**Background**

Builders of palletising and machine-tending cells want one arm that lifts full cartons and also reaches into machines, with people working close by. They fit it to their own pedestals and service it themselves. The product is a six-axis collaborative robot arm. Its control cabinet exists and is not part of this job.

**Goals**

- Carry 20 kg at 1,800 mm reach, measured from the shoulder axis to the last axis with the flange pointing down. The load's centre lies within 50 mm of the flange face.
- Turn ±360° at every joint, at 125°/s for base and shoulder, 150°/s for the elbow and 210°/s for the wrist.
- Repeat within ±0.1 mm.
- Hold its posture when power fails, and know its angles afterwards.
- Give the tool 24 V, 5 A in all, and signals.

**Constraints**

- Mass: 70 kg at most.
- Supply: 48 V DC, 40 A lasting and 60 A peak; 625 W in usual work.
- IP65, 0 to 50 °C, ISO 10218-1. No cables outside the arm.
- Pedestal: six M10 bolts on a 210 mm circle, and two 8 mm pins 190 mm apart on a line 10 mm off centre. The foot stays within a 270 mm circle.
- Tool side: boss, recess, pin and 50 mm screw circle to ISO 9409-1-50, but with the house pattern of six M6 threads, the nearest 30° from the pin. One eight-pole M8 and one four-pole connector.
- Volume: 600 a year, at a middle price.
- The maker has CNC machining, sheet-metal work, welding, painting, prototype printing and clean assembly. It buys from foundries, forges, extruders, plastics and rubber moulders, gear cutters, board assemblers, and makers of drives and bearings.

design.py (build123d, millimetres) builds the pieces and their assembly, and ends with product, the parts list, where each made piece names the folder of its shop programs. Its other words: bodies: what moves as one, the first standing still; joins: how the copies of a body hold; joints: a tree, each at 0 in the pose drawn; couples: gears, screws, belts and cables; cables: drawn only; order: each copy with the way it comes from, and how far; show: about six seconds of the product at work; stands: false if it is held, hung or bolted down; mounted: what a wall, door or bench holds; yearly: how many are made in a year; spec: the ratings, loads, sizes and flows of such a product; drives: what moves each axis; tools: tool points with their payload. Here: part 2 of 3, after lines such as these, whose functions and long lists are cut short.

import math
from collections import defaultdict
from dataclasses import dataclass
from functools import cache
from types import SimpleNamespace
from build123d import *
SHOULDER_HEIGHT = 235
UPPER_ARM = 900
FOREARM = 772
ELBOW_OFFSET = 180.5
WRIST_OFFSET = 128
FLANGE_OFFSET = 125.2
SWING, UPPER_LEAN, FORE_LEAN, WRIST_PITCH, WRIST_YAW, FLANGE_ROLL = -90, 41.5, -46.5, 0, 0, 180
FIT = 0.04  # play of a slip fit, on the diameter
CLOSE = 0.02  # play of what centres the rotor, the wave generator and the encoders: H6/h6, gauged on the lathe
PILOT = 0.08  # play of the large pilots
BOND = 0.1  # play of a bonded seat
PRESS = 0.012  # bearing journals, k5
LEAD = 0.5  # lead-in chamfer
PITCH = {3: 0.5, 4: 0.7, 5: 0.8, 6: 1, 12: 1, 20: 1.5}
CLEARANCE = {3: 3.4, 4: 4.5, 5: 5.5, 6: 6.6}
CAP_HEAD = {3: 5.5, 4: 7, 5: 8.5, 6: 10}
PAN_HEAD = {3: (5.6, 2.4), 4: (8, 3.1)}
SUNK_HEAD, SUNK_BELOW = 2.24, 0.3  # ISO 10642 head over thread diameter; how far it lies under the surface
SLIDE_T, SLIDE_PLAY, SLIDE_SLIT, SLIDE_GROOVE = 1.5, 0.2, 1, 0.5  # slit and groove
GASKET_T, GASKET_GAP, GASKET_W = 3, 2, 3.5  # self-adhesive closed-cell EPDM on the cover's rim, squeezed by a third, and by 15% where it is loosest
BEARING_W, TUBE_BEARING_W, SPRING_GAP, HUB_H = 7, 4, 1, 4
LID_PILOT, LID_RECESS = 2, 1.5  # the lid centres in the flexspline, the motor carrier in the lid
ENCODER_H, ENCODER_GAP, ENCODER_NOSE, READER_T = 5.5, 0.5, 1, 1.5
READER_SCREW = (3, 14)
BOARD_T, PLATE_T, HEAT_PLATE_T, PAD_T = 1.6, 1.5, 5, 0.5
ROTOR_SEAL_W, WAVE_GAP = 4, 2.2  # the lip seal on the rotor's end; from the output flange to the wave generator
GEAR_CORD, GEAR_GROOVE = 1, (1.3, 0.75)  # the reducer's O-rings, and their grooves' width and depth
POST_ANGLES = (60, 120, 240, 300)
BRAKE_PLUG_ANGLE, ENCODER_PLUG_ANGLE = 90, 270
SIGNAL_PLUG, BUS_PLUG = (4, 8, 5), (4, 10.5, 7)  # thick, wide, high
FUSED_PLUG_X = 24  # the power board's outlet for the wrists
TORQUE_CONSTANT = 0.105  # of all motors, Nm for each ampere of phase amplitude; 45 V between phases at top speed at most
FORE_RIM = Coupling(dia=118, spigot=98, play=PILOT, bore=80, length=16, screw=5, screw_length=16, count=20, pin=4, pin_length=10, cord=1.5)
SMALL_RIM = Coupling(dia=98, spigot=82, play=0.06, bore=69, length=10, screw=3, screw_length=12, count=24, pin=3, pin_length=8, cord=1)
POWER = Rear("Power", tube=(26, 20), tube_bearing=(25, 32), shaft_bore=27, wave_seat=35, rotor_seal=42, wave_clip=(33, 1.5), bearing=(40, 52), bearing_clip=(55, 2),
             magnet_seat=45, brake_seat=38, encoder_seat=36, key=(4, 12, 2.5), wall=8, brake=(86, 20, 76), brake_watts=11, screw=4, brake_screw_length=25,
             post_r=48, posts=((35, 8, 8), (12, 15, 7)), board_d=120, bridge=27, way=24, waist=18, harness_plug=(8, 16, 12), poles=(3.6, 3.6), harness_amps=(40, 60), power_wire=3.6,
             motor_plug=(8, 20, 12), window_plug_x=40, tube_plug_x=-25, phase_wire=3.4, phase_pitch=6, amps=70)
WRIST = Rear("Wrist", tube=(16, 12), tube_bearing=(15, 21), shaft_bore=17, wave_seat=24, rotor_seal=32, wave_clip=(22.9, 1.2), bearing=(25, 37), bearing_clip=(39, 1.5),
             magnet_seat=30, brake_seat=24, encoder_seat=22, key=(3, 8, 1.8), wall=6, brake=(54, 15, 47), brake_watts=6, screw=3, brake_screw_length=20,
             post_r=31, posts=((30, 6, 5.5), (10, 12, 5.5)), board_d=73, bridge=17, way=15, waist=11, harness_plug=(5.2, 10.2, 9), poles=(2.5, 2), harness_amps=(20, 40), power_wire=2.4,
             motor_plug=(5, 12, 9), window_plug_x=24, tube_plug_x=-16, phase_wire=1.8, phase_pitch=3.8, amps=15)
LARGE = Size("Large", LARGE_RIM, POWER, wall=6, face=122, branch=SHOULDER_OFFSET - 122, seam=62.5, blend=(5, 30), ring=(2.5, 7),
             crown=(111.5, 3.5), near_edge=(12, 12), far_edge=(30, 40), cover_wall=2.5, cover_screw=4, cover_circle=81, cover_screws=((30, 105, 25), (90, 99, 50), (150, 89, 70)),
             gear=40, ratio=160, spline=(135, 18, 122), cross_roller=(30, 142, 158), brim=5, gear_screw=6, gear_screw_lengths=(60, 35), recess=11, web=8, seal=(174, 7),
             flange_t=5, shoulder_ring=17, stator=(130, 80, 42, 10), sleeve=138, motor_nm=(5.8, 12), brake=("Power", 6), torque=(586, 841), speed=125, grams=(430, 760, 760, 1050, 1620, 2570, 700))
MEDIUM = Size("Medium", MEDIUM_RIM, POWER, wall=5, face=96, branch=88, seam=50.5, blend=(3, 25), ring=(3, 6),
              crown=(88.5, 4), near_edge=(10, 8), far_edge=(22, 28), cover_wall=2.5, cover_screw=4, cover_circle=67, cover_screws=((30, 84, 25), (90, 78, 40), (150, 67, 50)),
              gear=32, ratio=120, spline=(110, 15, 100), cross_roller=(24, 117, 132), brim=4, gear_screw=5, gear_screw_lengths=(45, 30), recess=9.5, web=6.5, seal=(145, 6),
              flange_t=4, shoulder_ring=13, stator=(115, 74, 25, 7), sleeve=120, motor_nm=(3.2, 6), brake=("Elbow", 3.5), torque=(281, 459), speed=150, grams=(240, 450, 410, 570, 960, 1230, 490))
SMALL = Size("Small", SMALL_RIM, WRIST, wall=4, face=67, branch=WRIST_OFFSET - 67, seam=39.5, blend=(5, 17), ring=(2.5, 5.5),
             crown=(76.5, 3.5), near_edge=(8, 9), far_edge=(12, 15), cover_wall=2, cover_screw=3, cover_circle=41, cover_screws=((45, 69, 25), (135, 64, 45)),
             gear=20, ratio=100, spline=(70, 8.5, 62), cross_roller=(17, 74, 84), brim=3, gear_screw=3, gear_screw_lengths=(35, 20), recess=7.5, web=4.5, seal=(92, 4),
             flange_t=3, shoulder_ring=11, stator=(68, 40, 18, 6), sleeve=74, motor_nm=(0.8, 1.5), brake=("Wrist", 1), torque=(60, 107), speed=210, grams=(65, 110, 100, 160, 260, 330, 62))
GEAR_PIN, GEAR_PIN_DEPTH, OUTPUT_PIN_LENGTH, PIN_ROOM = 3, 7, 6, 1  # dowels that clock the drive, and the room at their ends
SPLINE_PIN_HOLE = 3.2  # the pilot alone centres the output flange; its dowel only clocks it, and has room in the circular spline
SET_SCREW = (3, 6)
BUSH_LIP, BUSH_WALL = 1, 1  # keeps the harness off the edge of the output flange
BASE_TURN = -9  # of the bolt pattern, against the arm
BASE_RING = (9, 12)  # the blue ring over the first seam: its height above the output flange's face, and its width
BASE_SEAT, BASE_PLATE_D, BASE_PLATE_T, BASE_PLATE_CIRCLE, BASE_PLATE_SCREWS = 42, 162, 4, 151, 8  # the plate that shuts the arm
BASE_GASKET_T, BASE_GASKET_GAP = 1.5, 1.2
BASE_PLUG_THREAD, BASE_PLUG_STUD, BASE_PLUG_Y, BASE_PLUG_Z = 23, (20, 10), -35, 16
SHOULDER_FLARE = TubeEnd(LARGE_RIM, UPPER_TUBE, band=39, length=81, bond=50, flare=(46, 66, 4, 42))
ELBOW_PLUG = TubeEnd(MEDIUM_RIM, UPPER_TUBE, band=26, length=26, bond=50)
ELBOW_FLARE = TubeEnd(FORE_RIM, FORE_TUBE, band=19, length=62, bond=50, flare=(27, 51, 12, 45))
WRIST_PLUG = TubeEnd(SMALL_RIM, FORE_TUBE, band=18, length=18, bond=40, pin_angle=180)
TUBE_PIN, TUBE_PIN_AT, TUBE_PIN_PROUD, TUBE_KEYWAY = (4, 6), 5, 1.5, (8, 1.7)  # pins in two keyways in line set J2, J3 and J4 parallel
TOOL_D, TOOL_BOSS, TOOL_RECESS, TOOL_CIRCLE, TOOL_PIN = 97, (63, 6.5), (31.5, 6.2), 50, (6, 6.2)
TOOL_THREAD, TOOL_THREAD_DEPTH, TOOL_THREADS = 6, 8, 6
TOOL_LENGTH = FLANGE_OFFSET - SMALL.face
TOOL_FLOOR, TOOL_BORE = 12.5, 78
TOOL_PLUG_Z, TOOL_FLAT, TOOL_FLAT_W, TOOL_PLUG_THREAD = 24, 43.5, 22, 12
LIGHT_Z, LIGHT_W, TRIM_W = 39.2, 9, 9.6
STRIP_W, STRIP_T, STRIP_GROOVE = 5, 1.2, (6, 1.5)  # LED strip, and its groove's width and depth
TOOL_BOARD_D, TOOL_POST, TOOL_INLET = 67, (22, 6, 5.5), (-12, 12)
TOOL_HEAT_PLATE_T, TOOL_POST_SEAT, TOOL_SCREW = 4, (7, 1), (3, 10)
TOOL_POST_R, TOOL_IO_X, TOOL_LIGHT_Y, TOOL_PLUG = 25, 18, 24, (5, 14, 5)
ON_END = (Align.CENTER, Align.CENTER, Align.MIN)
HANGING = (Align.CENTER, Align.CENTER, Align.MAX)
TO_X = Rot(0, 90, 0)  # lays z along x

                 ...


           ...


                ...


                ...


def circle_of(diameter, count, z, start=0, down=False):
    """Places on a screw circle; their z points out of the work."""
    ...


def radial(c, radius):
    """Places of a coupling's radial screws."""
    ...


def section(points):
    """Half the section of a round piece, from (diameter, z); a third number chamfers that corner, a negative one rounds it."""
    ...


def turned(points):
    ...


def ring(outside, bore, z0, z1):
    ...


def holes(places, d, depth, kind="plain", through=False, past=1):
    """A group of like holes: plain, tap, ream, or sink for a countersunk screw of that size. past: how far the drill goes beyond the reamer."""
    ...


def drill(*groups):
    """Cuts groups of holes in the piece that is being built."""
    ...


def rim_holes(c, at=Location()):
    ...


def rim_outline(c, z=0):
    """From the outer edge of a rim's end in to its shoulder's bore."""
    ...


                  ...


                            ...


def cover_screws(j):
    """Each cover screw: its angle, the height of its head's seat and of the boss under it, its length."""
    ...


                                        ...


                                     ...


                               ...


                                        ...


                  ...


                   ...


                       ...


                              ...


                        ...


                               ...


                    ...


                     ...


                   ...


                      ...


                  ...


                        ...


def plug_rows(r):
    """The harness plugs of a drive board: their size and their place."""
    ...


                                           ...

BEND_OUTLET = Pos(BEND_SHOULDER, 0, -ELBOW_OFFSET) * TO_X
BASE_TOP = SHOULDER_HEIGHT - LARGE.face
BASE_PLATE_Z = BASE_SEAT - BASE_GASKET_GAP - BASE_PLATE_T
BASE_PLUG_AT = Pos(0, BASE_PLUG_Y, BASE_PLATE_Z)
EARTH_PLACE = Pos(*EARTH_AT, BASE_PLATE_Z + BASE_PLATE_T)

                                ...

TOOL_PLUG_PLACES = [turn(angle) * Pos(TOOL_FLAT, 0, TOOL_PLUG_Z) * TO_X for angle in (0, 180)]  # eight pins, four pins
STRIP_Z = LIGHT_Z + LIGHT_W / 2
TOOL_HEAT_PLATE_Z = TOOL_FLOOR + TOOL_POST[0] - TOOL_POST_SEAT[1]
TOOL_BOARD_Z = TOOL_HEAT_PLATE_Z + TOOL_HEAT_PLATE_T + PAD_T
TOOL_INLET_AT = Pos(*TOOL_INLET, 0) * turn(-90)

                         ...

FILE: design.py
def tool_flange_outline():
    c, (boss, boss_h), (recess, recess_h) = SMALL_RIM, TOOL_BOSS, TOOL_RECESS
    z_neck = TOOL_LENGTH - 8
    return [(0, recess_h), (recess, recess_h), (recess, 0, LEAD), (boss - FIT / 2, 0, LEAD), (boss - FIT / 2, boss_h), (TOOL_D, boss_h, 1), (TOOL_D, LIGHT_Z), (c.seat, LIGHT_Z),
            *rim_outline(c, TOOL_LENGTH), (c.bore, z_neck), (TOOL_BORE, z_neck - (TOOL_BORE - c.bore)), (TOOL_BORE, TOOL_FLOOR + 2), (c.bore, TOOL_FLOOR + 2), (c.bore, TOOL_FLOOR), (0, TOOL_FLOOR)]


def tool_flange_holes():
    return [holes(circle_of(TOOL_CIRCLE, TOOL_THREADS, 0, 30, down=True), TOOL_THREAD, TOOL_THREAD_DEPTH, "tap"),
            holes(circle_of(TOOL_CIRCLE, 1, 0, down=True), *TOOL_PIN, "ream"),
            holes(TOOL_PLUG_PLACES, TOOL_PLUG_THREAD, TOOL_FLAT - TOOL_BORE / 2 + 1, "tap", through=True),
            holes(tool_post_places(TOOL_FLOOR), 3, 7.5, "tap"),
            holes([turn(90) * Pos(SMALL_RIM.seat / 2, 0, STRIP_Z) * TO_X], 3, 12, through=True),
            *rim_holes(SMALL_RIM, up(TOOL_LENGTH))]


def make_tool_flange():
    wide, deep = STRIP_GROOVE
    with BuildPart() as piece:
        revolve(section(tool_flange_outline()), Axis.Z)
        revolve(section(ring(TOOL_D, SMALL_RIM.seat - 2 * deep, STRIP_Z - wide / 2, STRIP_Z + wide / 2)), Axis.Z, mode=Mode.SUBTRACT)
        with Locations(*TOOL_PLUG_PLACES):
            Box(TOOL_FLAT_W, TOOL_D, 10, align=ON_END, mode=Mode.SUBTRACT)
        drill(*tool_flange_holes())
    return piece.part


def sleeve_outline(width): return ring(TOOL_D, SMALL_RIM.seat + BOND, 0, width)
def make_light_ring(): return turned(sleeve_outline(LIGHT_W))
def make_trim_ring(): return turned(sleeve_outline(TRIM_W))


def make_tool_board():
    with BuildPart() as piece:
        with BuildSketch():
            Circle(TOOL_BOARD_D / 2)
            with Locations(*tool_post_places(0)):
                Circle(post_hole(WRIST) / 2, mode=Mode.SUBTRACT)
            with Locations(*pole_places(WRIST, TOOL_INLET_AT)):
                Circle(WRIST.poles[1] / 2, mode=Mode.SUBTRACT)
        extrude(amount=BOARD_T)
    return piece.part


def tool_heat_plate_outline():
    """It lies under converter, diode and choke, and clears the plugs and their pins"""
    ear = 1.5 * TOOL_SCREW[0]
    x, y = TOOL_POST_R * cos(POST_ANGLES[0]) + ear, TOOL_POST_R * sin(POST_ANGLES[0]) + ear
    with BuildSketch() as sketch:
        Rectangle(2 * x, 2 * y)
        with Locations((TOOL_IO_X, 0), (-TOOL_IO_X, 0)):
            Rectangle(TOOL_PLUG[0] + 3, TOOL_PLUG[1] + 3, mode=Mode.SUBTRACT)
        with Locations(TOOL_INLET):
            Rectangle(WRIST.plug_row + 2, 2 * (TOOL_INLET[1] - (TOOL_PLUG[1] + 3) / 2), mode=Mode.SUBTRACT)
        with Locations((0, TOOL_LIGHT_Y)):
            Rectangle(SIGNAL_PLUG[1], SIGNAL_PLUG[0] + 1, mode=Mode.SUBTRACT)
        fillet(sketch.vertices(), 1.4)
    return sketch.sketch


def tool_heat_plate_holes():
    """The seats that locate it on its spacers, and the screws' holes, both from below."""
    places = [place * Rot(180, 0, 0) for place in tool_post_places(0)]
    return holes(places, *TOOL_POST_SEAT), holes(places, CLEARANCE[TOOL_SCREW[0]], TOOL_HEAT_PLATE_T, through=True)


def make_tool_heat_plate():
    """It leads the converter's heat through four aluminium spacers into the flange."""
    with BuildPart() as piece:
        extrude(tool_heat_plate_outline(), amount=TOOL_HEAT_PLATE_T)
        drill(*tool_heat_plate_holes())
    return piece.part


def make_tool_thermal_pad():
    with BuildPart() as piece:
        extrude(tool_heat_plate_outline(), amount=PAD_T)
        drill(tool_heat_plate_holes()[1])
    return piece.part


# ================================================================ bought parts
@cache
def make_cap_screw(d, length):
    """ISO 4762"""
    with BuildPart() as piece:
        revolve(section([(0, -length), (d, -length, 0.12 * d), (d, 0), (CAP_HEAD[d], 0), (CAP_HEAD[d], d, 0.1 * d), (0, d)]), Axis.Z)
        with BuildSketch(up(d)):
            RegularPolygon({3: 2.5, 4: 3, 5: 4, 6: 5}[d] / 2, 6, major_radius=False)
        extrude(amount=-0.55 * d, mode=Mode.SUBTRACT)
    return piece.part


@cache
def make_sunk_screw(d, length):
    """ISO 10642"""
    with BuildPart() as piece:
        revolve(section([(0, -length), (d, -length, 0.1 * d), (d, (1 - SUNK_HEAD) * d / 2), (SUNK_HEAD * d, 0), (0, 0)]), Axis.Z)
        with BuildSketch():
            RegularPolygon({3: 2, 4: 2.5, 5: 3}[d] / 2, 6, major_radius=False)
        extrude(amount=-0.4 * d, mode=Mode.SUBTRACT)
    return piece.part


@cache
def make_pan_screw(d, length):
    """DIN 7985"""
    head, high = PAN_HEAD[d]
    with BuildPart() as piece:
        revolve(section([(0, -length), (d, -length, 0.12 * d), (d, 0), (head, 0), (head, high, -0.55 * high), (0, high)]), Axis.Z)
        with Locations(up(high), up(high) * turn(90)):
            Box(d, 0.22 * d, 0.55 * high, align=HANGING, mode=Mode.SUBTRACT)
    return piece.part


def make_set_screw(d, length):
    """ISO 4026"""
    with BuildPart() as piece:
        revolve(section([(0, -length), (d, -length, 0.12 * d), (d, 0), (0, 0)]), Axis.Z)
        with BuildSketch():
            RegularPolygon(d / 4, 6, major_radius=False)
        extrude(amount=-0.4 * d, mode=Mode.SUBTRACT)
    return piece.part


def make_dowel(d, length): return turned([(0, 0), (d, 0, 0.1 * d), (d, length, 0.1 * d), (0, length)])


def make_key(width, length):
    with BuildPart() as piece:
        with BuildSketch():
            SlotOverall(length, width)
        extrude(amount=width)
    return piece.part


def make_post(d, length, stud, flats):
    """A hexagon spacer with a stud below and a thread above."""
    with BuildPart() as piece:
        with BuildSketch():
            RegularPolygon(flats / 2, 6, major_radius=False)
        extrude(amount=length)
        Cylinder(d / 2, stud, align=HANGING)
        with Locations(up(length)):
            Cylinder(d / 2, 2 * d + 1, align=HANGING, mode=Mode.SUBTRACT)
    return piece.part


def make_nut(d, flats, high):
    with BuildPart() as piece:
        with BuildSketch():
            RegularPolygon(flats / 2, 6, major_radius=False)
            Circle(d / 2, mode=Mode.SUBTRACT)
        extrude(amount=high)
    return piece.part


def ball_track(bore, outside, width, play):
    """Between the rings of a thin section bearing; the balls are drawn as a ridge on the inner one"""
    step = (outside - bore) / 3
    land, middle = bore + step + play, width / 2
    return [(land, 0), (land, middle - step / 2), (land + step, middle), (land, middle + step / 2), (land, width)]


def make_inner_ring(bore, outside, width=BEARING_W): return turned([(bore, width, 0.2), (bore, 0, 0.2), *ball_track(bore, outside, width, 0)])
def make_outer_ring(bore, outside, width=BEARING_W): return turned([(outside, width, 0.3), (outside, 0, 0.3), *ball_track(bore, outside, width, 0.1)])
def make_wave_spring(r): return turned(ring(r.bearing[1] - 0.4, r.bearing[1] - 5.5, 0, SPRING_GAP))  # drawn as the room that its waves fill


def make_circlip(outside, bore, thickness):
    """Its thickness is picked to take up the play. It is drawn of even width, without its eyes"""
    with BuildPart() as piece:
        revolve(section(ring(outside, bore, 0, thickness)), Axis.Z, 335)
    return piece.part


def make_wave_clip(r): return make_circlip(r.wave_seat + 5, *r.wave_clip)
def make_bearing_clip(r): return make_circlip(r.bearing_clip[0], r.bearing[1] - 5, r.bearing_clip[1])


def gear_o_rings(j):
    """The mean diameters of the O-rings in the reducer's two faces, inside the screws: the flexspline's, the circular spline's."""
    return round(brim_bore(j) + 1.5) + GEAR_CORD, round(j.pitch_d + 3) + GEAR_CORD


def cut_gear_groove(mean, z):
    wide, deep = GEAR_GROOVE
    revolve(section(ring(mean + wide, mean - wide, z - deep, z + deep)), Axis.Z, mode=Mode.SUBTRACT)


def make_gear_o_ring(mean):
    with BuildPart() as piece:
        Torus(mean / 2, GEAR_CORD / 2)
    return piece.part


def roller_track(j, play):
    """The V in which the crossed rollers run."""
    width, track, _ = j.cross_roller
    middle, deep = j.z_roller + width / 2, width / 10
    return [(track + play, middle - deep), (track + play + 2 * deep, middle), (track + play, middle + deep)]


def make_flexspline(j):
    cup, bore, z_top = j.pitch_d, brim_bore(j), j.z_lid - LID_PILOT - 0.4
    with BuildPart() as piece:
        revolve(section([(cup - 2, j.z_spline + 1), (cup, j.z_spline + 1), (cup, z_top - 0.6), (bore - 1, z_top - 0.6), (bore - 1, j.z_brim - 0.3), (bore, j.z_brim - 0.3), (bore, j.z_brim),
                         (j.gear_d - PILOT, j.z_brim), (j.gear_d - PILOT, j.z_lid), (bore, j.z_lid), (bore, z_top), (cup - 2, z_top)]), Axis.Z)
        cut_gear_groove(gear_o_rings(j)[0], j.z_lid)
        drill(holes(gear_screw_places(j, j.z_brim), CLEARANCE[j.gear_screw], j.brim))
    return piece.part


def make_circular_spline(j):
    with BuildPart() as piece:
        revolve(section([(j.pitch_d + 0.4, j.z_spline), (j.spline[0] - PILOT, j.z_spline, LEAD), (j.spline[0] - PILOT, j.z_roller), (j.pitch_d + 0.4, j.z_roller)]), Axis.Z)
        cut_gear_groove(gear_o_rings(j)[1], j.z_spline)
        drill(holes(output_screw_places(j, j.z_spline), CLEARANCE[j.gear_screw], j.spline[1]), holes([output_pin_place(j, j.z_spline, down=True)[0]], SPLINE_PIN_HOLE, OUTPUT_PIN_LENGTH / 2 + PIN_ROOM))
    return piece.part


def cut_keyway(r, seat):
    width, _, depth = r.key
    Box(seat / 2 - depth + width + 0.2, width, 400, align=(Align.MIN, Align.CENTER, Align.CENTER), mode=Mode.SUBTRACT)


def make_wave_generator(j):
    """Its cam, the thin ball bearing on it, and its hub, which reaches the rotor's bearing; it is elliptic, and drawn round"""
    z0, seat, outside, journal = j.z_wave, j.rear.wave_seat, j.pitch_d - 2.2, j.rear.bearing[0]
    rim = z0 + 0.75 * max(j.spline[1], j.rear.key[1] + 4)
    with BuildPart() as piece:
        revolve(section([(seat, z0), (outside, z0, LEAD), (outside, rim, LEAD), (journal + 5, rim), (journal + 5, j.z_front - 1), (journal + 3.5, j.z_front), (seat, j.z_front)]), Axis.Z)
        revolve(section(ring(0.94 * outside, 0.82 * outside, z0, z0 + 1.5)), Axis.Z, mode=Mode.SUBTRACT)
        cut_keyway(j.rear, seat)
    return piece.part


def make_roller_inner_ring(j):
    track = j.cross_roller[1]
    with BuildPart() as piece:
        revolve(section([(j.pitch_d + 3, j.z_roller), (track, j.z_roller), *roller_track(j, 0), (track, j.z_brim - 0.5), (j.pitch_d + 3, j.z_brim - 0.5)]), Axis.Z)
        drill(holes(output_screw_places(j, j.z_roller), j.gear_screw, 3 * j.gear_screw))
    return piece.part


def make_roller_outer_ring(j):
    bore = j.cross_roller[1] + 0.1
    with BuildPart() as piece:
        revolve(section([(j.gear_d - PILOT, j.z_brim), (j.gear_d - PILOT, j.z_roller), (bore, j.z_roller), *roller_track(j, 0.1), (bore, j.z_brim)]), Axis.Z)
        drill(holes(gear_screw_places(j, j.z_roller), CLEARANCE[j.gear_screw], j.cross_roller[0]))
    return piece.part


def make_stator(j):
    outside, bore, stack, turns = j.stator
    z0, z1 = j.z_stack, j.z_stack + stack
    return turned([(bore, z0), (bore + 3, z0), (bore + 3, z0 - turns, -2), (outside - 3, z0 - turns, -2), (outside - 3, z0), (outside, z0), (outside, z1),
                   (outside - 3, z1), (outside - 3, z1 + turns, -1), (bore + 3, z1 + turns, -2), (bore + 3, z1), (bore, z1)])


def make_magnet_ring(j): return turned(ring(j.stator[1] - 1.6, j.rear.magnet_seat, j.z_stack, j.z_stack + j.stator[2]))


def lip_seal(shaft, outside, width):
    return turned([(outside, 0), (outside, width), (outside - 3, width), (outside - 3, 1.5), (shaft + 3.5, 1.5), (shaft + 2.5, width - 0.5), (shaft, width - 0.5), (shaft, width - 1.5), (shaft + 1.5, 0)])


def make_lip_seal(j): return lip_seal(j.rim.spigot - j.rim.play, *j.seal)
def make_rotor_seal(r): return lip_seal(r.wave_seat - CLOSE, r.rotor_seal, ROTOR_SEAL_W)


def brake_disc_size(r): return r.brake_seat + 6, r.brake[2] - 2 * r.screw, r.brake[1] - 5  # hub, disc, height of its middle
def brake_screw_seat(r): return r.brake_screw_length - r.wall + 1


def make_brake(r):
    """Coil, springs, armature and end plate, drawn released. The screws bear on its steel; the encoder reader has threads of its own."""
    (outside, high, _), (hub, disc, z) = r.brake, brake_disc_size(r)
    with BuildPart() as piece:
        revolve(section([(brake_pilot(r), 0, LEAD), (outside, 0), (outside, high), (hub + 1, high), (hub + 1, z + 1.5), (disc + 1, z + 1.5), (disc + 1, z - 1.5), (hub + 1, z - 1.5),
                         (hub + 1, HUB_H + 0.3), (brake_pilot(r), HUB_H + 0.3)]), Axis.Z)
        with Locations(*brake_screw_places(r, brake_screw_seat(r))):
            Cylinder(CAP_HEAD[r.screw] / 2 + 0.3, high, align=ON_END, mode=Mode.SUBTRACT)
        drill(holes(brake_screw_places(r, high), CLEARANCE[r.screw], high), holes(reader_screw_places(r, high), READER_SCREW[0], READER_THREAD))
    return piece.part


def make_brake_disc(r):
    hub, disc, z = brake_disc_size(r)
    with BuildPart() as piece:
        revolve(section([(r.brake_seat, HUB_H + 1), (hub, HUB_H + 1), (hub, z - 1.3), (disc, z - 1.3), (disc, z + 1.3), (hub, z + 1.3), (hub, r.brake[1] - 1), (r.brake_seat, r.brake[1] - 1)]), Axis.Z)
        cut_keyway(r, r.brake_seat)
    return piece.part


ENCODER_WALL, READER_THREAD = 7.5, 8


def set_screw_place(bore, out): return turn(180) * Pos(bore / 2 + out, 0, ENCODER_H / 2) * TO_X


def make_encoder_ring(bore, nose=0):
    """It stands on a shoulder; the output's has a nose, on which the cable tube's bearing stops."""
    with BuildPart() as piece:
        revolve(section(ring(bore + 2 * ENCODER_WALL, bore + PRESS + CLOSE, 0, ENCODER_H)), Axis.Z)
        if nose:
            revolve(section(ring(bore + 1.8, bore + PRESS + CLOSE, ENCODER_H, ENCODER_H + nose)), Axis.Z)
        drill(holes([set_screw_place(bore, ENCODER_WALL)], SET_SCREW[0], ENCODER_WALL + 1))
    return piece.part


READER_H = ENCODER_H + 2 * ENCODER_GAP + READER_T


def make_encoder_reader(r):
    """A board on three brass legs, with a read head on each face."""
    with BuildPart() as piece:
        revolve(section(ring(r.brake[0], r.tube[0] + 2, READER_H - READER_T, READER_H)), Axis.Z)
        with Locations(*reader_screw_places(r, 0)):
            Cylinder(READER_SCREW[0], READER_H, align=ON_END)
        drill(holes(reader_screw_places(r, READER_H), READER_SCREW[0] + 0.2, READER_H))
    return piece.part


def make_plug(thick, wide, high):
    """A socket with two keyed corners, and the latched plug in it."""
    with BuildPart() as piece:
        Box(thick, wide, 0.6 * high, align=ON_END)
        chamfer(piece.edges().filter_by(Axis.Z).group_by(Axis.Y)[-1], thick / 4)
        Box(thick - 1.2, wide - 1.6, high, align=ON_END)
        with Locations((thick / 2 - 0.6, 0, 0.6 * high)):
            Box(1.2, wide / 4, 0.3 * high, align=ON_END)
    return piece.part


def grommet_slot(wires): return round(3 * wires.wire_pitch + wires.power_wire - 0.2, 1), round(wires.power_wire - 0.2, 1)


def make_grommet(r, wires):
    """It grips the harness, and keeps its twist from the plugs. It is slit, so that it goes round the wires; the slit is left out"""
    lip, rim = 1.2, r.way + 3
    with BuildPart() as piece:
        revolve(section([(0, -lip), (rim, -lip), (rim, 0), (r.way, 0), (r.way, PLATE_T), (rim, PLATE_T), (rim, PLATE_T + lip), (0, PLATE_T + lip)]), Axis.Z)
        with BuildSketch():
            SlotOverall(*grommet_slot(wires), rotation=90)
        extrude(amount=PLATE_T + lip, both=True, mode=Mode.SUBTRACT)
    return piece.part


def make_cable_bush(r):
    """Its collar is shut in between the output flange and the cable tube."""
    bore, barrel, collar, top = r.tube[1], r.tube[1] + 2 * BUSH_WALL - 0.1, r.tube[0] - 0.1, BUSH_LIP + BUSH_WALL
    return turned([(bore, -1, -0.5), (barrel, -1), (barrel, BUSH_LIP), (collar, BUSH_LIP), (collar, top), (bore, top)])


def make_o_ring(c):
    """In the triangle between a rim's corner and the spigot's chamfer."""
    inset = c.chamfer * (1 - cos(45))
    with BuildPart() as piece:
        with Locations(up(inset)):
            Torus(c.spigot / 2 - inset, c.cord / 2)
    return piece.part


LUG_T, LUG_LENGTH, LUG_BARREL = 0.8, 13, 3.6


def make_earth_lug():
    with BuildPart() as piece:
        with BuildSketch():
            Circle(4)
            Rectangle(LUG_BARREL, LUG_LENGTH - 5, align=(Align.CENTER, Align.MAX))
            Circle(CLEARANCE[4] / 2, mode=Mode.SUBTRACT)
        extrude(amount=LUG_T)
        with BuildSketch(Plane.XZ.offset(LUG_LENGTH)):
            with Locations((0, LUG_BARREL / 2 + 0.1)):
                Circle(LUG_BARREL / 2)
        extrude(amount=-7)
    return piece.part


BASE_SOCKET_BODY, BASE_SOCKET_NOSE, BASE_SOCKET_NUT = 26, (20, 14), (24, 4)  # the nose: where it starts, its length; the nut: across flats, height
BASE_SOCKET_AXIS = up(BASE_PLUG_Z - BASE_PLATE_Z) * Rot(-90, 0, 0)


def make_base_connector():
    """An angled socket under the base plate. Its keyed nose faces the notch, and has the M23 x 1 thread for the coupling nut of the supply cable's plug."""
    body, (stud, high), (start, length), nose = BASE_SOCKET_BODY, BASE_PLUG_STUD, BASE_SOCKET_NOSE, BASE_PLUG_THREAD
    drop, end = BASE_PLUG_Z - BASE_PLATE_Z, start + length
    with BuildPart() as piece:
        revolve(section([(0, drop), (body - 2, drop), (body - 2, -3), (body + 4, -3, LEAD), (body + 4, 0), (stud, 0), (stud, high, LEAD), (0, high)]), Axis.Z)
        add(BASE_SOCKET_AXIS * turned([(0, -body / 2), (body, -body / 2, -3), (body, start), (nose, start), (nose, end, LEAD), (nose - 3.5, end), (nose - 3.5, start), (0, start)]))
        with Locations(BASE_SOCKET_AXIS * Pos(0, 2 - nose / 2, start)):
            Box(2, 2, length - 1, align=ON_END)
    return piece.part


def make_panel_socket(thread, inside, flats, outside, high):
    """A round connector with a threaded body, under its cap."""
    with BuildPart() as piece:
        revolve(section([(0, -inside), (thread - 3, -inside), (thread - 3, 4 - inside), (thread, 4 - inside), (thread, 0), (outside - 2, 0), (outside - 2, 4), (outside, 4), (outside, high, -1.5), (0, high)]), Axis.Z)
        with BuildSketch():
            RegularPolygon(flats / 2, 6, major_radius=False, rotation=30)
        extrude(amount=2.5)
    return piece.part


SIGNAL_SOCKET, POWER_SOCKET = (TOOL_PLUG_THREAD, 12, 14, 10.5, 11), (TOOL_PLUG_THREAD, 12, 17, 15, 14.5)


def make_light_strip():
    root = SMALL_RIM.seat - 2 * STRIP_GROOVE[1]
    with BuildPart() as piece:
        revolve(section(ring(root + 2 * STRIP_T, root, -STRIP_W / 2, STRIP_W / 2)), Axis.Z, 354)
    return piece.part


# ================================================================ where everything stands
def socket_of(j, output): return output * up(-j.face)
def next_wrist(output): return output * up(-WRIST_OFFSET) * Rot(0, -90, 0)


BASE = turn(BASE_TURN)
OUTPUT_1 = BASE * up(SHOULDER_HEIGHT)
HOUSING_1 = OUTPUT_1 * turn(SWING - BASE_TURN)
OUTPUT_2 = HOUSING_1 * branch_at(LARGE) * up(LARGE.face)
HOUSING_2 = OUTPUT_2 * turn(180 - UPPER_LEAN)
HOUSING_3 = HOUSING_2 * Pos(UPPER_ARM, 0, 0) * turn(180)
OUTPUT_3 = HOUSING_3 * turn(180 + UPPER_LEAN - FORE_LEAN)
HOUSING_4 = OUTPUT_3 * Pos(FOREARM, 0, -ELBOW_OFFSET) * Rot(0, 180, 0)
OUTPUT_4 = HOUSING_4 * turn(90 - FORE_LEAN + WRIST_PITCH)
HOUSING_5 = next_wrist(OUTPUT_4)
OUTPUT_5 = HOUSING_5 * turn(WRIST_YAW - 90)
HOUSING_6 = next_wrist(OUTPUT_5)
OUTPUT_6 = HOUSING_6 * turn(FLANGE_ROLL)
TOOL = OUTPUT_6 * up(-FLANGE_OFFSET)

PIECES, PLACES, BODIES = {}, defaultdict(list), defaultdict(list, base=[])
JOINS, JOINTS, COUPLES, DRIVES, CABLES = [], [], [], [], []

WHITE_PAINT, WHITE, BLUE, BRIGHT = "#e6e7e9 paint", "#e6e7e9 plastic", "#182868 rubber", "aluminium"


def made(name, material, finish, **more):
    PIECES[name] = {"folder": name.lower().replace(" ", "_"), "material": material, "finish": finish, **more}
    return name


def bought(name, what, **more):
    PIECES[name] = {"bought": what, **more}
    return name


def stand(name, body, *places):
    """Notes copies of a piece on a body, and gives their names."""
    names = [f"{name}-{len(PLACES[name]) + i + 1}" for i in range(len(places))]
    PLACES[name] += places
    BODIES[body] += names
    return names


def point(at, *p): return [round(v, 3) for v in (at * Pos(*p)).position]
def way(at, *v): return [round(c, 5) for c in (at * Pos(*v)).position - at.position]
def put(names, at, travel, along=(0, 0, 1)): return {"put": names, "from": way(at, *along), "travel": travel}
def group(name, *steps): return {"group": name, "steps": list(steps)}
def join(kind, first, *others): JOINS.extend([a, b[0], kind] for a in first for b in others)


def stretched_on(names):
    # Rubber rings and bands are closed: each waits on the barrel beside its groove while the joint is screwed together, and is then stretched and rolled in
    return {"put": names, "in_place": "opened"}


def thread(at, d, depth, male=False, **more):
    return {"male": male, "d": d, "pitch": PITCH[d], "from": point(at, 0, 0, 0), "to": point(at, 0, 0, -depth), **more}


def spacers(d, size, body, places):
    length, stud, flats = size
    return stand(bought(f"Spacer M{d}x{length}", f"aluminium hexagon spacer M{d} x {length}, {flats} across flats, male-female, stud {stud}", material="aluminium 6061-T6", finish="aluminium",
                        threads=[thread(up(0), d, stud, male=True), thread(up(length), d, 2 * d + 1)]), body, *places)

def socket_entry(size):
    return dict(material="brass C360", finish="nickel", threads=[thread(up(0), size[0], size[1] - 4, male=True)])


def o_ring(bore, cord, body, at):
    return stand(bought(f"O-ring {bore} x {cord}", f"O-ring {bore} x {cord}, NBR 70", material="rubber NBR", finish="black rubber"), body, at)


def dowel(d, length, body, at): return stand(bought(f"Dowel {d}x{length}", f"ISO2338 {d}x{length}"), body, at)


def couple(c, at, female, body):
    """The step that lays dowel and O-ring into a coupling's rim, and those that drive its screws."""
    pin = dowel(c.pin, c.pin_length, body, at * c.pin_at * up(-c.pin_length / 2))
    join("press", pin, female)
    seal = o_ring(round(c.spigot - 1.8 * c.cord), c.cord, body, at)
    # The screws are coated with a compound that locks them and seals their threads, which run through to the inside
    places = [at * p for p in radial(c, c.seat / 2 - SUNK_BELOW)]
    screws = stand(bought(f"Joining screw M{c.screw}" + " short" * (c is FORE_RIM), f"ISO10642 M{c.screw}x{c.screw_length}", finish="blackened steel"), body, *places)
    return put(pin + seal, at, 25), [put([screw], place, c.screw_length + 4) for screw, place in zip(screws, places)]


def cap_screws(role, d, length, body, places):
    # Class 12.9, set with thread locker, as are spacers and set screws
    return stand(bought(f"{role} M{d}x{length}", f"ISO4762 M{d}x{length}", finish="blackened steel"), body, *places)


def plug(name, what, grams, body, board, *places):
    names = stand(bought(name, what, material="PA6", finish="white plastic", grams=grams), body, *places)
    join("solder", names, board)
    return names


def harness_plugs(r, body, board, at):
    """A power plug and a bus plug in a row."""
    power = plug(f"{r.name} harness plug", "keyed two-pole plug and socket with a strain relief hood, %d A lasting, %d A peak" % r.harness_amps, round(math.prod(r.harness_plug) / 250), body, board, at * Pos(0, r.harness_plug_y, 0))
    return power + plug("Bus plug", "keyed latching six-pole plug and socket, 1.5 mm pitch, 2 A", 1, body, board, at * Pos(0, r.bus_plug_y, 0))


def under_board(z, x, angle=0): return turn(angle) * Pos(x, 0, z) * Rot(180, 0, 0)


def bearing(size, width, at, fixed, turning, shaft):
    code, grams = {(15, 21): ("6702", 3.6), (25, 32): ("6705", 7), (25, 37): ("6805", 20), (40, 52): ("6808", 32)}[size]
    entry = dict(what=f"thin section ball bearing {code}-2RS {size[0]} x {size[1]} x {width}", material="bearing steel 100Cr6", grams=grams / 2)
    inner = stand(bought(f"Bearing {code} inner ring", **entry), turning, at)
    join("press", inner, shaft)
    return inner + stand(bought(f"Bearing {code} outer ring", **entry), fixed, at)


def circlip(name, what, body, at): return stand(bought(name, f"circlip {what}", material="spring steel", finish="blackened steel", flexible=True), body, at)


def lead(d, finish, body, at, *stations):
    CABLES.append({"d": d, "finish": finish, "through": [[body, point(at, *p), way(at, *v)] for p, v in stations]})


def build_joint(name, j, at, output, fixed, driven, zero):
    """One joint: its housing stands at `at` on the body `fixed`, its output flange at `output` on the body `driven`."""
    r, size, rotor = j.rear, j.name, f"{name} rotor"
    front, far = (0, 0, -1), (-1, 0, 0)
    reach = 4 * j.radius
    steel = dict(material="alloy steel 42CrMo4", finish="steel")

    # motor
    shaft = stand(made(f"{size} rotor shaft", "steel C45", "blackened steel"), rotor, at)
    carrier = stand(made(f"{size} motor carrier", "aluminium 6061-T6", BRIGHT), fixed, at)
    lid = stand(made(f"{size} reducer lid", "aluminium 6061-T6", BRIGHT), fixed, at)
    motor = f"frameless servo motor {j.stator[0]} x {j.stator[2]}, 48 V, {j.motor_nm[0]} Nm, {j.motor_nm[1]} Nm peak, {TORQUE_CONSTANT} Nm/A, with a thermistor"
    stator = stand(bought(f"{size} stator", motor, material="electrical steel M270-35A", finish="copper", grams=j.grams[5]), fixed, at)
    magnets = stand(bought(f"{size} magnet ring", motor, material="steel DC01", finish="nickel", grams=j.grams[6]), rotor, at)
    front_bearing = bearing(r.bearing, BEARING_W, at * up(j.z_front), fixed, rotor, shaft)
    rear_bearing = bearing(r.bearing, BEARING_W, at * up(j.z_floor), fixed, rotor, shaft)
    bearing_clip = circlip(f"{r.name} bearing circlip", f"DIN 472 {r.bearing[1]} x {r.bearing_clip[1]}", fixed, at * up(lid_groove(j)[1]))
    wave_clip = circlip(f"{r.name} shaft circlip", f"DIN 471 {r.wave_seat} x {r.wave_clip[1]}", rotor, at * up(shaft_groove(j)[1]) * turn(192))
    spring = stand(bought(f"{r.name} wave spring", f"wave spring washer for a {r.bearing[1]} mm bearing, 0.5 thick, 3 free height", material="spring steel", finish="steel", flexible=True),
                   fixed, at * up(j.z_floor + BEARING_W))
    keys = stand(bought(f"{r.name} key", f"parallel key DIN 6885 A {r.key[0]}x{r.key[0]}x{r.key[1]}", material="steel C45"), rotor, *[at * p for p in key_places(j)])
    join("glue", stator, carrier)
    join("glue", magnets, shaft)
    join("press", keys, shaft)

    # brake and encoders
    brake_name, z_reader = f"spring-applied hollow shaft brake {r.brake[0]} x {r.brake[1]}, {j.brake[1]} Nm, 48 V {r.brake_watts} W", j.z_back + r.brake[1]
    brake = stand(bought(f"{j.brake[0]} brake", brake_name, material="mild steel S235", finish="blackened steel",
                         threads=[thread(p, READER_SCREW[0], READER_THREAD) for p in reader_screw_places(r, r.brake[1])]), fixed, at * up(j.z_back))
    brake += stand(bought(f"{j.brake[0]} brake disc", brake_name, material="mild steel S235", finish="steel"), rotor, at * up(j.z_back))
    brake_screws = cap_screws("Brake screw", r.screw, r.brake_screw_length, fixed, [at * p for p in brake_screw_places(r, j.z_back + brake_screw_seat(r))])
    reader = stand(bought(f"{r.name} encoder reader", f"two-sided magnetic encoder read head board {r.brake[0]} mm, 3.3 V, SPI, with a non-volatile turn counter and a thermistor input",
                          material="FR4", finish="green plastic"), fixed, at * up(z_reader))
    reader_screws = cap_screws("Reader screw", *READER_SCREW, fixed, [at * p for p in reader_screw_places(r, z_reader + READER_H)])
    encoders = []
    for kind, bits, bore, z, body in (("motor", 17, r.encoder_seat, j.z_motor_ring, rotor), ("output", 20, r.tube_bearing[0], j.z_output_ring, driven)):
        disc = stand(bought(f"{r.name} {kind} encoder ring", f"absolute magnetic encoder ring, {bits} bit, bore {bore}", material="aluminium 6061-T6", finish="black plastic",
                            threads=[thread(set_screw_place(bore, ENCODER_WALL), SET_SCREW[0], ENCODER_WALL)]), body, at * up(z))
        screw = stand(bought("Set screw", "ISO4026 M%dx%d" % SET_SCREW), body, at * up(z) * set_screw_place(bore + PRESS, SET_SCREW[1]))
        encoders.append([put(disc, at, j.radius), put(screw, at, 10, far)])

    # reducer and output
    unit = f"strain wave reducer SHG-{j.gear}-{j.ratio}, hat type, with crossed roller output bearing"
    flexspline = stand(bought(f"{size} flexspline", unit, grams=j.grams[0], **steel), fixed, at)
    wave = stand(bought(f"{size} wave generator", unit, grams=j.grams[2], **steel), rotor, at)
    spline = stand(bought(f"{size} circular spline", unit, grams=j.grams[1], **steel), driven, output)
    reducer = flexspline + wave + spline
    reducer += stand(bought(f"{size} output bearing inner ring", unit, grams=j.grams[3], threads=[thread(p, j.gear_screw, 3 * j.gear_screw) for p in output_screw_places(j, j.z_roller)], **steel), driven, output)
    reducer += stand(bought(f"{size} output bearing outer ring", unit, grams=j.grams[4], **steel), fixed, at)
    gear_seals = [o_ring(mean - GEAR_CORD, GEAR_CORD, body, at * up(z)) for mean, body, z in zip(gear_o_rings(j), (fixed, driven), (j.z_lid - GEAR_GROOVE[1] / 2, j.z_spline + GEAR_GROOVE[1] / 2))]
    shell = stand(made(f"{size} housing", "aluminium A356", WHITE_PAINT), fixed, at)
    gear_pin = dowel(GEAR_PIN, GEAR_PIN_DEPTH + 2 * j.flange_t - PIN_ROOM, fixed, at * gear_pin_place(j, j.z_lid + PIN_ROOM, down=False)[0])
    gear_screws = cap_screws("Reducer screw", j.gear_screw, j.gear_screw_lengths[0], fixed, [at * p for p in gear_screw_places(j, j.z_roller)])
    seal = stand(bought(f"{size} lip seal", f"slim rotary shaft seal {j.rim.spigot} x {j.seal[0]} x {j.seal[1]}, NBR", material="rubber NBR", finish="black rubber"), fixed, at * up(j.z_mouth + LEAD))
    flange = stand(made(f"{size} output flange", "aluminium 7075-T6", "dark grey aluminium"), driven, output)
    tube = stand(made(f"{size} cable tube", "aluminium 6061-T6", BRIGHT), driven, output)
    output_pin = dowel(GEAR_PIN, OUTPUT_PIN_LENGTH, driven, output * output_pin_place(j, j.z_spline - OUTPUT_PIN_LENGTH / 2)[0])
    output_screws = cap_screws("Output screw", j.gear_screw, j.gear_screw_lengths[1], driven, [output * p for p in output_screw_places(j, -j.face + j.recess)])
    join("press", gear_pin + seal, shell)
    bush = stand(bought(f"{r.name} cable bush", f"flanged nylon bush, bore {r.tube[1]}", material="PA6", finish="black plastic"), driven, output * up(-j.face))
    rotor_seal = stand(bought(f"{r.name} rotor seal", f"slim rotary shaft seal {r.wave_seat} x {r.rotor_seal} x {ROTOR_SEAL_W}, FKM", material="rubber FKM", finish="black rubber"), driven, output * up(j.z_seal))
    join("press", output_pin + tube + rotor_seal, flange)

    # heat plate, board and cable plate. The heat plate centres itself on the cable tube's bearing before the upper spacers clamp it.
    tube_bearing = bearing(r.tube_bearing, TUBE_BEARING_W, at * up(j.z_heat_plate), fixed, driven, tube)
    posts = [spacers(r.screw, post, fixed, [at * p for p in post_places(r, z)]) for post, z in zip(r.posts, (j.z_back, j.z_board + BOARD_T))]
    heat_sink = stand(made(f"{r.name} heat plate", "aluminium 6061-T6", BRIGHT), fixed, at * up(j.z_heat_plate))
    pad = stand(made(f"{r.name} thermal pad", "silicone", "#d8a0a8 rubber"), fixed, at * up(j.z_board - PAD_T))
    board = stand(made(f"{r.name} board", "FR4", "green"), fixed, at * up(j.z_board))
    top = j.z_board + BOARD_T
    plugs_over = [name for kind, row in plug_rows(r) for name in harness_plugs(kind, fixed, board, at * up(top) * row)]
    plugs_under = plug(f"{r.name} motor plug", f"keyed latching three-pole plug and socket, {r.amps} A peak", r.motor_plug[0], fixed, board, at * under_board(j.z_board, r.post_r, 180))
    plugs_under += plug("Signal plug", "latching plug and socket, 1.25 mm pitch", 0.5, fixed, board, *[at * under_board(j.z_board, signal_plug_r(r), a) for a in (BRAKE_PLUG_ANGLE, ENCODER_PLUG_ANGLE)])
    plate = stand(made(f"{r.name} cable plate", "aluminium 5052-H32", BRIGHT), fixed, at * up(j.z_plate))
    slot = "%g x %g" % grommet_slot(r if j is LARGE else WRIST)
    grommet = stand(bought(f"{j.brake[0]} grommet", f"slit rubber grommet for a {r.way} mm hole, slot {slot}", material="rubber NBR", finish="black rubber"), fixed, at * up(j.z_plate))
    plate_screws = cap_screws("Plate screw", r.screw, 2 * r.screw, fixed, [at * p for p in post_places(r, j.z_plate + PLATE_T)])

    # leads to motor, brake and encoders
    for place, colour in zip(phase_places(r, 0), ("blue", "yellow", "green")):
        z_end = j.z_board - r.motor_plug[2]  # the leads bow outward, so that the plug can be pulled
        lead(r.phase_wire, f"{colour} rubber", fixed, at * place, ((0, 0, j.z_floor - 2), (0, 0, 1)), ((0, 0, j.z_back), (0, 0, 1)), ((-3, 0, (j.z_back + z_end) / 2), (0, 0, 1)), ((0, 0, z_end), (0, 0, 1)))
    beside, z_head = Pos(-r.post_r, 1.55 * r.phase_pitch, 0), z_reader + READER_H - READER_T / 2
    lead(1, "brown rubber", fixed, at * beside, ((0, 0, j.z_floor - 2), (0, 0, 1)), ((0, 0, z_head - 5), (0, 0, 1)), ((r.post_r - r.brake[0] / 2 + 0.8, 0, z_head), (1, 0, 0)))
    bend, z_plug = signal_plug_r(r) - r.brake[0] / 2, j.z_board - SIGNAL_PLUG[2]
    for angle, z, colour in ((BRAKE_PLUG_ANGLE, j.z_back + HUB_H, "red"), (ENCODER_PLUG_ANGLE, j.z_back + r.brake[1] + READER_H - READER_T / 2, "white")):
        rise = [((signal_plug_r(r), 0, z + bend), (0, 0, 1))] * (z_plug - z > bend + 2)
        lead(1 if r is WRIST else 2, f"{colour} rubber", fixed, at * turn(angle), ((r.brake[0] / 2, 0, z), (1, 0, 0)), *rise, ((signal_plug_r(r), 0, z_plug), (0, 0, 1)))

    # cover
    seam = at * seam_plane(j, GASKET_GAP - GASKET_T).location
    cap, foam = stand(made(f"{size} cover", "PC-ABS", WHITE), fixed, at), stand(made(f"{size} gasket", "foam", "#c8cacc rubber"), fixed, seam)
    join("glue", foam, cap)
    closing = [group(f"{name} cover", {"put": cap}, put(foam, at, j.radius, front)), put([f"@{name} cover"], at, j.radius)]
    screws = [stand(bought(f"Cover screw M{j.cover_screw}x{length}", f"pan head screw DIN 7985 M{j.cover_screw} x {length}, self-sealing under the head", material="stainless steel 304",
                           threads=[thread(up(0), j.cover_screw, length, male=True)]), fixed, at * turn(angle) * Pos(j.cover_circle, 0, seat))[0]
              for angle, seat, _, length in cover_screws(j)]
    closing.append(put(screws, at, j.radius + 10))

    steps = [
        group(f"{name} rotor", {"put": shaft}, put(magnets, at, reach), put(rear_bearing, at, reach), put(keys[1:], at, j.radius, (1, 0, 0))),
        group(f"{name} lid", {"put": lid}, put(front_bearing, at, 30), put(bearing_clip, at, 10)),
        group(f"{name} motor", {"put": carrier}, put(stator, at, reach, front), put(spring, at, reach, front), put([f"@{name} rotor"], at, reach, front), put([f"@{name} lid"], at, reach, front),
              put(keys[:1], at, j.radius, (1, 0, 0)), put(brake, at, j.radius), put(brake_screws, at, j.radius), *encoders[0], put(reader, at, j.radius), put(reader_screws, at, j.radius)),
        group(f"{name} reducer", {"put": reducer}, put(gear_seals[0], at, 10), put(gear_seals[1], at, 10, front)),
        group(f"{name} output", {"put": flange}, put(output_pin, at, 20), put(bush, at, 30), put(rotor_seal, at, 15), put(tube, at, 40)),
        group(f"{name} board", {"put": board}, put(plugs_over, at, 20), put(plugs_under, at, 20, front)),
        group(f"{name} plate", {"put": plate}, put(grommet, at, 10)),
        group(name, {"put": shell}, put(gear_pin, at, reach, front), put([f"@{name} motor"], at, reach, front), put([f"@{name} reducer"], at, reach, front), put(gear_screws, at, reach, front),
              put(wave_clip, at, 20, front), put(seal, at, 30, front), put([f"@{name} output"], at, reach, front), put(output_screws, at, j.radius, front), *encoders[1],
              put(tube_bearing, at, j.radius), put(posts[0], at, reach), put(heat_sink, at, j.radius), put(pad, at, j.radius), put([f"@{name} board"], at, reach),
              put(posts[1], at, j.radius), put([f"@{name} plate"], at, j.radius), put(plate_screws, at, j.radius))]

    # The two lower joints carry their housings on the link that they move.
    carried = j is LARGE
    axis = dict(at=point(at, 0, 0, j.z_roller + j.cross_roller[0] / 2), axis=way(at, 0, 0, 1))
    # The ranges are each axis's own travel. Folded fully, the forearm brings the wrist against the shoulder, so the controller stops J3 at 145° from the stretched arm.
    JOINTS.append({"name": name, "type": "hinge", "on": driven if carried else fixed, "moves": fixed if carried else driven, "range": [-360 - zero, 360 - zero], **axis})
    JOINTS.append({"name": rotor, "type": "hinge", "on": fixed, "moves": rotor, "at": point(at, 0, 0, j.z_stack), "axis": axis["axis"]})
    COUPLES.append({"follows": rotor, "drive": name, "ratio": (j.ratio + 1) * (-1 if carried else 1), "between": wave + (flexspline if carried else spline), "unit": True})
    # Rated is the reducer's limit for its average torque, peak its limit for starting and stopping; the motor gives both at 75% efficiency.
    # Stretched out level with the payload, J2 holds 639 Nm and lifts with 5.3 of its motor's 5.8 Nm. That is 202 Nm under the reducer's peak, and over its limit for the
    # mean of a cycle, which the controller keeps: without end it holds 20 kg out to 1650 mm. Size 45 has a flange of 190 mm, and does not go into this housing.
    DRIVES.append({"joint": name, "by": stator + magnets, "rated": j.torque[0], "peak": j.torque[1], "speed": j.speed, "brake": True})
    return SimpleNamespace(name=name, size=j, at=at, output=output, fixed=fixed, driven=driven, shell=shell, steps=steps, closing=closing,
                           socket=socket_of(j, output), branch=at * branch_at(j))


J1 = build_joint("J1", LARGE, HOUSING_1, OUTPUT_1, "shoulder", "base", -BASE_TURN)
J2 = build_joint("J2", LARGE, HOUSING_2, OUTPUT_2, "upper arm", "shoulder", -UPPER_LEAN)
J3 = build_joint("J3", MEDIUM, HOUSING_3, OUTPUT_3, "upper arm", "forearm", UPPER_LEAN - FORE_LEAN)
J4 = build_joint("J4", SMALL, HOUSING_4, OUTPUT_4, "forearm", "wrist 1", WRIST_PITCH - FORE_LEAN - 90)
J5 = build_joint("J5", SMALL, HOUSING_5, OUTPUT_5, "wrist 1", "wrist 2", WRIST_YAW - 90)
J6 = build_joint("J6", SMALL, HOUSING_6, OUTPUT_6, "wrist 2", "flange", 0)
ARM = (J1, J2, J3, J4, J5, J6)


def rings(joint):
    """Slide ring and blue ring over a joint's joining screws."""
    name, (height, _) = ("Base", BASE_RING) if joint is J1 else (joint.size.name, joint.size.ring)
    slide = stand(made(f"{name} slide ring", "acetal (POM)", WHITE, flexible=True), joint.driven, joint.socket * up(SLIDE_PLAY))
    blue = stand(made(f"{name} ring", "rubber NBR", BLUE), joint.driven, joint.socket * up(height))
    join("press", blue, slide)  # it is stretched on, and draws the slide ring shut
    return [{"put": slide, "in_place": "opened"}, stretched_on(blue)]


def tube_link(name, body, flare, plug_end, start, end):
    """A tube with an end bonded into each mouth. flare, plug_end: the end's name, its sizes, its band's name, the rim that takes it."""
    tube = stand(made(name, "aluminium 6061-T6", BRIGHT), body, start * up(flare[1].length))
    pinned, ends, couplings, bands = [], [], [], []
    for (end_name, e, band_name, female), at in ((flare, start), (plug_end, end)):
        piece = stand(made(end_name, "aluminium 6061-T6", BRIGHT), body, at)
        band = stand(made(band_name, "rubber NBR", BLUE), body, at)
        pin = dowel(*TUBE_PIN, body, at * tube_pin_place(e, TUBE_PIN_PROUD - TUBE_PIN[1]))
        join("press", pin, piece)
        join("glue", piece, tube)
        join("press", band, female)  # stretched on, between two shoulders
        pinned.append(group(end_name, {"put": piece}, put(pin, at * tube_pin_place(e), 10)))
        ends.append(put([f"@{end_name}"], at, 60, (0, 0, -1)))
        couplings.append(couple(e.rim, at, female, body))
        bands.append(stretched_on(band))
    return [*pinned, group(name, {"put": tube}, *ends)], *couplings, bands


def build_base():
    base = stand(made("Base", "aluminium 6061-T6", "polished aluminium"), "base", BASE)
    plate = stand(made("Base plate", "aluminium 5052-H32", BRIGHT), "base", BASE * up(BASE_PLATE_Z))
    seal = stand(made("Base gasket", "rubber EPDM", "black rubber"), "base", BASE * up(BASE_SEAT - (BASE_GASKET_T + BASE_GASKET_GAP) / 2))
    join("glue", seal, plate)
    screws = cap_screws("Base plate screw", 4, 12, "base", [BASE * p for p in base_plate_screw_places(BASE_PLATE_Z)])
    (stud, high), brass = BASE_PLUG_STUD, dict(material="brass C360", finish="nickel")
    socket = stand(bought("Base connector", "angled M23 hybrid socket, IP67, with its O-ring; two power poles and earth for 6 mm2, 40 A lasting, 60 A peak; six screened signal poles", grams=130, **brass,
                          threads=[thread(up(high), stud, high, male=True)]), "base", BASE * BASE_PLUG_AT)
    nut = stand(bought("Connector nut", "lock nut M20 x 1.5", **brass, threads=[thread(up(BASE_SOCKET_NUT[1]), stud, BASE_SOCKET_NUT[1])]), "base", BASE * BASE_PLUG_AT * up(BASE_PLATE_T))
    earth = cap_screws("Earth screw", 4, 12, "base", [BASE * EARTH_PLACE * up(-BASE_PLATE_T) * Rot(180, 0, 0)])
    lug = stand(bought("Earth lug", "crimp ring terminal M4, 2.5 mm2", material="copper", finish="tin"), "base", BASE * EARTH_PLACE)
    earth_nut = stand(bought("Earth nut", "ISO4032 M4"), "base", BASE * EARTH_PLACE * up(LUG_T))
    below = (0, 0, -1)
    return base, [group("base plate", {"put": plate}, put(seal, BASE, 10), put(socket, BASE, 25, below), put(nut, BASE, 15), put(earth, BASE, 20, below), put(lug, BASE, 15), put(earth_nut, BASE, 15)),
                  {"put": base}, put(["@base plate"], BASE, 70, below), put(screws, BASE, 60, below)]


def build_tool():
    flange = stand(made("Tool flange", "aluminium 6061-T6", "polished aluminium"), "flange", TOOL)
    # The connectors screw into the wall
    sockets = [put(stand(bought(name, what, grams=15, **socket_entry(size)), "flange", TOOL * place), TOOL * place, 20) for name, what, size, place in (
        ("Signal connector", "sealed panel connector M8, 8 pins, for a Lumberg RKMW 8-354, with cap", SIGNAL_SOCKET, TOOL_PLUG_PLACES[0]),
        ("Power connector", "sealed panel connector, 4 pins, 24 V 5 A, like HRS LF10WBRB-4P, with cap", POWER_SOCKET, TOOL_PLUG_PLACES[1]))]
    strip = stand(bought("Light strip", "flexible RGB LED strip 5 x 280, 24 V 1.5 W, self-adhesive", material="silicone", finish="#5a8cff plastic"), "flange", TOOL * up(STRIP_Z) * turn(273))
    light = stand(made("Light ring", "PC", "#b4dcff plastic"), "flange", TOOL * up(LIGHT_Z))
    trim = stand(made("Trim ring", "aluminium 6061-T6", "polished aluminium"), "flange", TOOL * up(LIGHT_Z + LIGHT_W))
    join("glue", strip + light + trim, flange)
    posts = spacers(3, TOOL_POST, "flange", [TOOL * p for p in tool_post_places(TOOL_FLOOR)])
    heat_sink = stand(made("Tool heat plate", "aluminium 6061-T6", BRIGHT), "flange", TOOL * up(TOOL_HEAT_PLATE_Z))
    pad = stand(made("Tool thermal pad", "silicone", "#d8a0a8 rubber"), "flange", TOOL * up(TOOL_BOARD_Z - PAD_T))
    board, top = stand(made("Tool board", "FR4", "green"), "flange", TOOL * up(TOOL_BOARD_Z)), TOOL_BOARD_Z + BOARD_T
    over = harness_plugs(WRIST, "flange", board, TOOL * up(top) * TOOL_INLET_AT)
    over += plug("Signal plug", "latching plug and socket, 1.25 mm pitch", 0.5, "flange", board, TOOL * turn(90) * Pos(TOOL_LIGHT_Y, 0, top))
    under = plug("Tool plug", "latching plug and socket, 1.5 mm pitch, 5 A", 1, "flange", board, *[TOOL * under_board(TOOL_BOARD_Z, TOOL_IO_X, a) for a in (0, 180)])
    screws = cap_screws("Plate screw", *TOOL_SCREW, "flange", [TOOL * p for p in tool_post_places(top)])
    drop = TOOL_BOARD_Z - TOOL_PLUG[2] - TOOL_PLUG_Z
    for angle in (0, 180):  # each lead lies in a loop, so that the board can be lifted out and unplugged
        lead(2.5, "grey rubber", "flange", TOOL * turn(angle), ((TOOL_IO_X, 0, TOOL_PLUG_Z + drop), (0, 0, -1)), ((TOOL_IO_X - drop, 0, TOOL_PLUG_Z), (-1, 0, 0)),
             ((TOOL_IO_X - 2 * drop + 1, drop - 0.5, TOOL_PLUG_Z - 3), (0, 1, -0.3)), ((TOOL_IO_X - drop, 2 * drop - 1, TOOL_PLUG_Z - 5), (1, 0, 0)),
             ((TOOL_FLAT - SIGNAL_SOCKET[1], 0, TOOL_PLUG_Z), (1, 0, 0)))
    lead(1.5, "white rubber", "flange", TOOL * turn(90), ((TOOL_LIGHT_Y + SIGNAL_PLUG[0] / 2 - 0.6, 0, top + 4), (1, 0, 0)), ((TOOL_BORE / 2 - 3, 0, STRIP_Z), (1, 0, 0)),
         ((SMALL_RIM.seat / 2 - STRIP_GROOVE[1], 0, STRIP_Z), (1, 0, 0)))
    return flange, [group("tool board", {"put": board}, put(over, TOOL, 20), put(under, TOOL, 20, (0, 0, -1))),
                    group("tool", {"put": flange}, *sockets, {"put": strip, "in_place": "wound"}, put(light, TOOL, 40), put(trim, TOOL, 40),
                          put(posts, TOOL, 80), put(heat_sink, TOOL, 60), put(pad, TOOL, 60), put(["@tool board"], TOOL, 60), put(screws, TOOL, 60))]


def build_arm():
    """Joins the links from the base outward, and gives the order of assembly."""
    (base, base_steps), (tool, tool_steps) = build_base(), build_tool()
    bend = stand(made("Elbow bend", "aluminium A356", WHITE_PAINT), "forearm", OUTPUT_3)
    upper, upper_low, upper_high, upper_bands = tube_link("Upper tube", "upper arm", ("Shoulder flare", SHOULDER_FLARE, "Shoulder band", J2.shell),
                                                          ("Elbow plug", ELBOW_PLUG, "Upper band", J3.shell), J2.branch, J3.branch)
    fore, fore_low, fore_high, fore_bands = tube_link("Forearm tube", "forearm", ("Elbow flare", ELBOW_FLARE, "Elbow band", bend),
                                                      ("Wrist plug", WRIST_PLUG, "Wrist band", J4.shell), OUTPUT_3 * BEND_OUTLET, J4.branch)
    rims = dict(zip(("J1", "J2", "J3", "J4", "J5", "J6"), (base, J1.shell, bend, J5.shell, J6.shell, tool)))
    pin, screws = {}, {}
    for joint in ARM:
        pin[joint.name], screws[joint.name] = couple(joint.size.rim, joint.socket, rims[joint.name], joint.driven)
    onto = (0, 0, -1)
    for joint, step in ((J3, upper_high[0]), (J4, fore_high[0]), (J5, pin["J4"]), (J6, pin["J5"])):
        joint.steps[-1]["steps"].append(step)
    tool_steps[-1]["steps"].append(pin["J6"])
    return [
        *[step for joint in ARM for step in joint.steps], *upper, *fore, *tool_steps,
        group("upper arm", {"put": ["@J2"]}, upper_low[0], put(["@Upper tube"], J2.branch, 40), *upper_low[1], put(["@J3"], J3.branch, 40, onto), *upper_high[1]),
        group("forearm", {"put": bend}, pin["J3"], fore_low[0], put(["@Forearm tube"], OUTPUT_3 * BEND_OUTLET, 40), *fore_low[1], put(["@J4"], J4.branch, 40, onto), *fore_high[1]),
        *base_steps, pin["J1"], put(["@J1"], J1.socket, 40), *screws["J1"], pin["J2"], put(["@upper arm"], J2.socket, 40), *screws["J2"],
        *[step for joint, part in ((J3, "@forearm"), (J4, "@J5"), (J5, "@J6"), (J6, "@tool")) for step in (put([part], joint.socket, 40, onto), *screws[joint.name])],
        *[step for joint in ARM for step in rings(joint)], *upper_bands, *fore_bands,
        *[step for joint in ARM for step in joint.closing]]


ORDER = build_arm()


# ================================================================ harness
SIGNAL_D = 2.5  # the screened CAN pair, and the three-core cable for logic, gate and brake supplies


def in_run(wires): return [k * wires.wire_pitch for k in (1.5, 0.5, -0.5, -1.5)]
def at_plugs(r): return [r.harness_plug_y + r.poles[0], r.harness_plug_y - r.poles[0], r.bus_plug_y + 0.55 * SIGNAL_D, r.bus_plug_y - 0.55 * SIGNAL_D]
def between(a, b, part=0.5): return [u + (v - u) * part for u, v in zip(a, b)]


def station(body, at, p, heading, offsets, across=(0, 1, 0)):
    """A place on the harness's way: its four wires lie side by side, at these offsets across it."""
    return SimpleNamespace(body=body, at=Vector(point(at, *p)), heading=Vector(way(at, *heading)), across=Vector(way(at, *across)), offsets=offsets)


def arch(joint, wires, x0, x1, across=(0, 1, 0)):
    """Up from the plugs, over, and down again."""
    z, side = joint.size.z_board + BOARD_T + joint.size.rear.harness_plug[2], math.copysign(1, x1 - x0)
    rise = [((x0, 0, joint.size.z_board + BOARD_T + BUS_PLUG[2]), (0, 0, 1), at_plugs(wires)), ((x0, 0, z), (0, 0, 1), at_plugs(wires))]
    return [station(joint.fixed, joint.at, *s, across) for s in (
        *rise, (((x0 + x1) / 2, 0, z + abs(x1 - x0) / 2), (side, 0, 0), between(at_plugs(wires), in_run(wires))), ((x1, 0, z), (0, 0, -1), in_run(wires)))]


def through_window(joint):
    """From the board, down between motor and wall, and out of the branch."""
    j, r = joint.size, joint.size.rear
    x, bend, across = (max(j.sleeve, r.board_d) + j.gear_d) / 4, r.harness_plug[2], (0, -1, 0)
    return arch(joint, r, r.window_plug_x, x, across) + [station(joint.fixed, joint.at, p, heading, in_run(r), across) for p, heading in (
        ((x, 0, bend), (0, 0, -1)), ((x + bend, 0, 0), (1, 0, 0)), ((j.branch, 0, 0), (1, 0, 0)))]


def into_tube(joint, fused=False):
    """From the board, over the cable plate, and into the cable tube."""
    wires, x = (WRIST, FUSED_PLUG_X) if fused else (joint.size.rear, joint.size.rear.tube_plug_x)
    return arch(joint, wires, x, 0) + [station(joint.fixed, joint.at, (0, 0, joint.size.z_board), (0, 0, -1), in_run(wires))]


def backward(stations): return [SimpleNamespace(**{**vars(s), "heading": -s.heading}) for s in stations[::-1]]


def harness(wires, stations):
    """Red and black power wire, bus cable and stop cable along the stations; they twist evenly on the straights."""
    path = stations[:1]
    for a, b in zip(stations, stations[1:]):
        twist = math.degrees(math.atan2(a.across.cross(b.across).dot(a.heading), a.across.dot(b.across))) * (a.heading.dot(b.heading) > 0.99)
        count = int(abs(twist) // 50) + 1
        for i in range(1, count):
            path.append(SimpleNamespace(body=a.body if 2 * i <= count else b.body, at=a.at + (b.at - a.at) * i / count, heading=a.heading,
                                        across=a.across.rotate(Axis((0, 0, 0), a.heading), twist * i / count), offsets=between(a.offsets, b.offsets, i / count)))
        path.append(b)
    for k, (d, colour) in enumerate(((wires.power_wire, "red"), (wires.power_wire, "black"), (SIGNAL_D, "grey"), (SIGNAL_D, "orange"))):
        CABLES.append({"d": d, "finish": f"{colour} rubber", "through": [[s.body, [round(v, 2) for v in s.at + s.across * s.offsets[k]], list(s.heading)] for s in path]})


def base_inlet():
    z = BASE_PLATE_Z + BASE_PLUG_STUD[1]
    return [station("base", BASE, p, (0, 0, 1), in_run(POWER), (1, 0, 0)) for p in ((0, BASE_PLUG_Y, z), (0, 0, BASE_TOP - 8))]
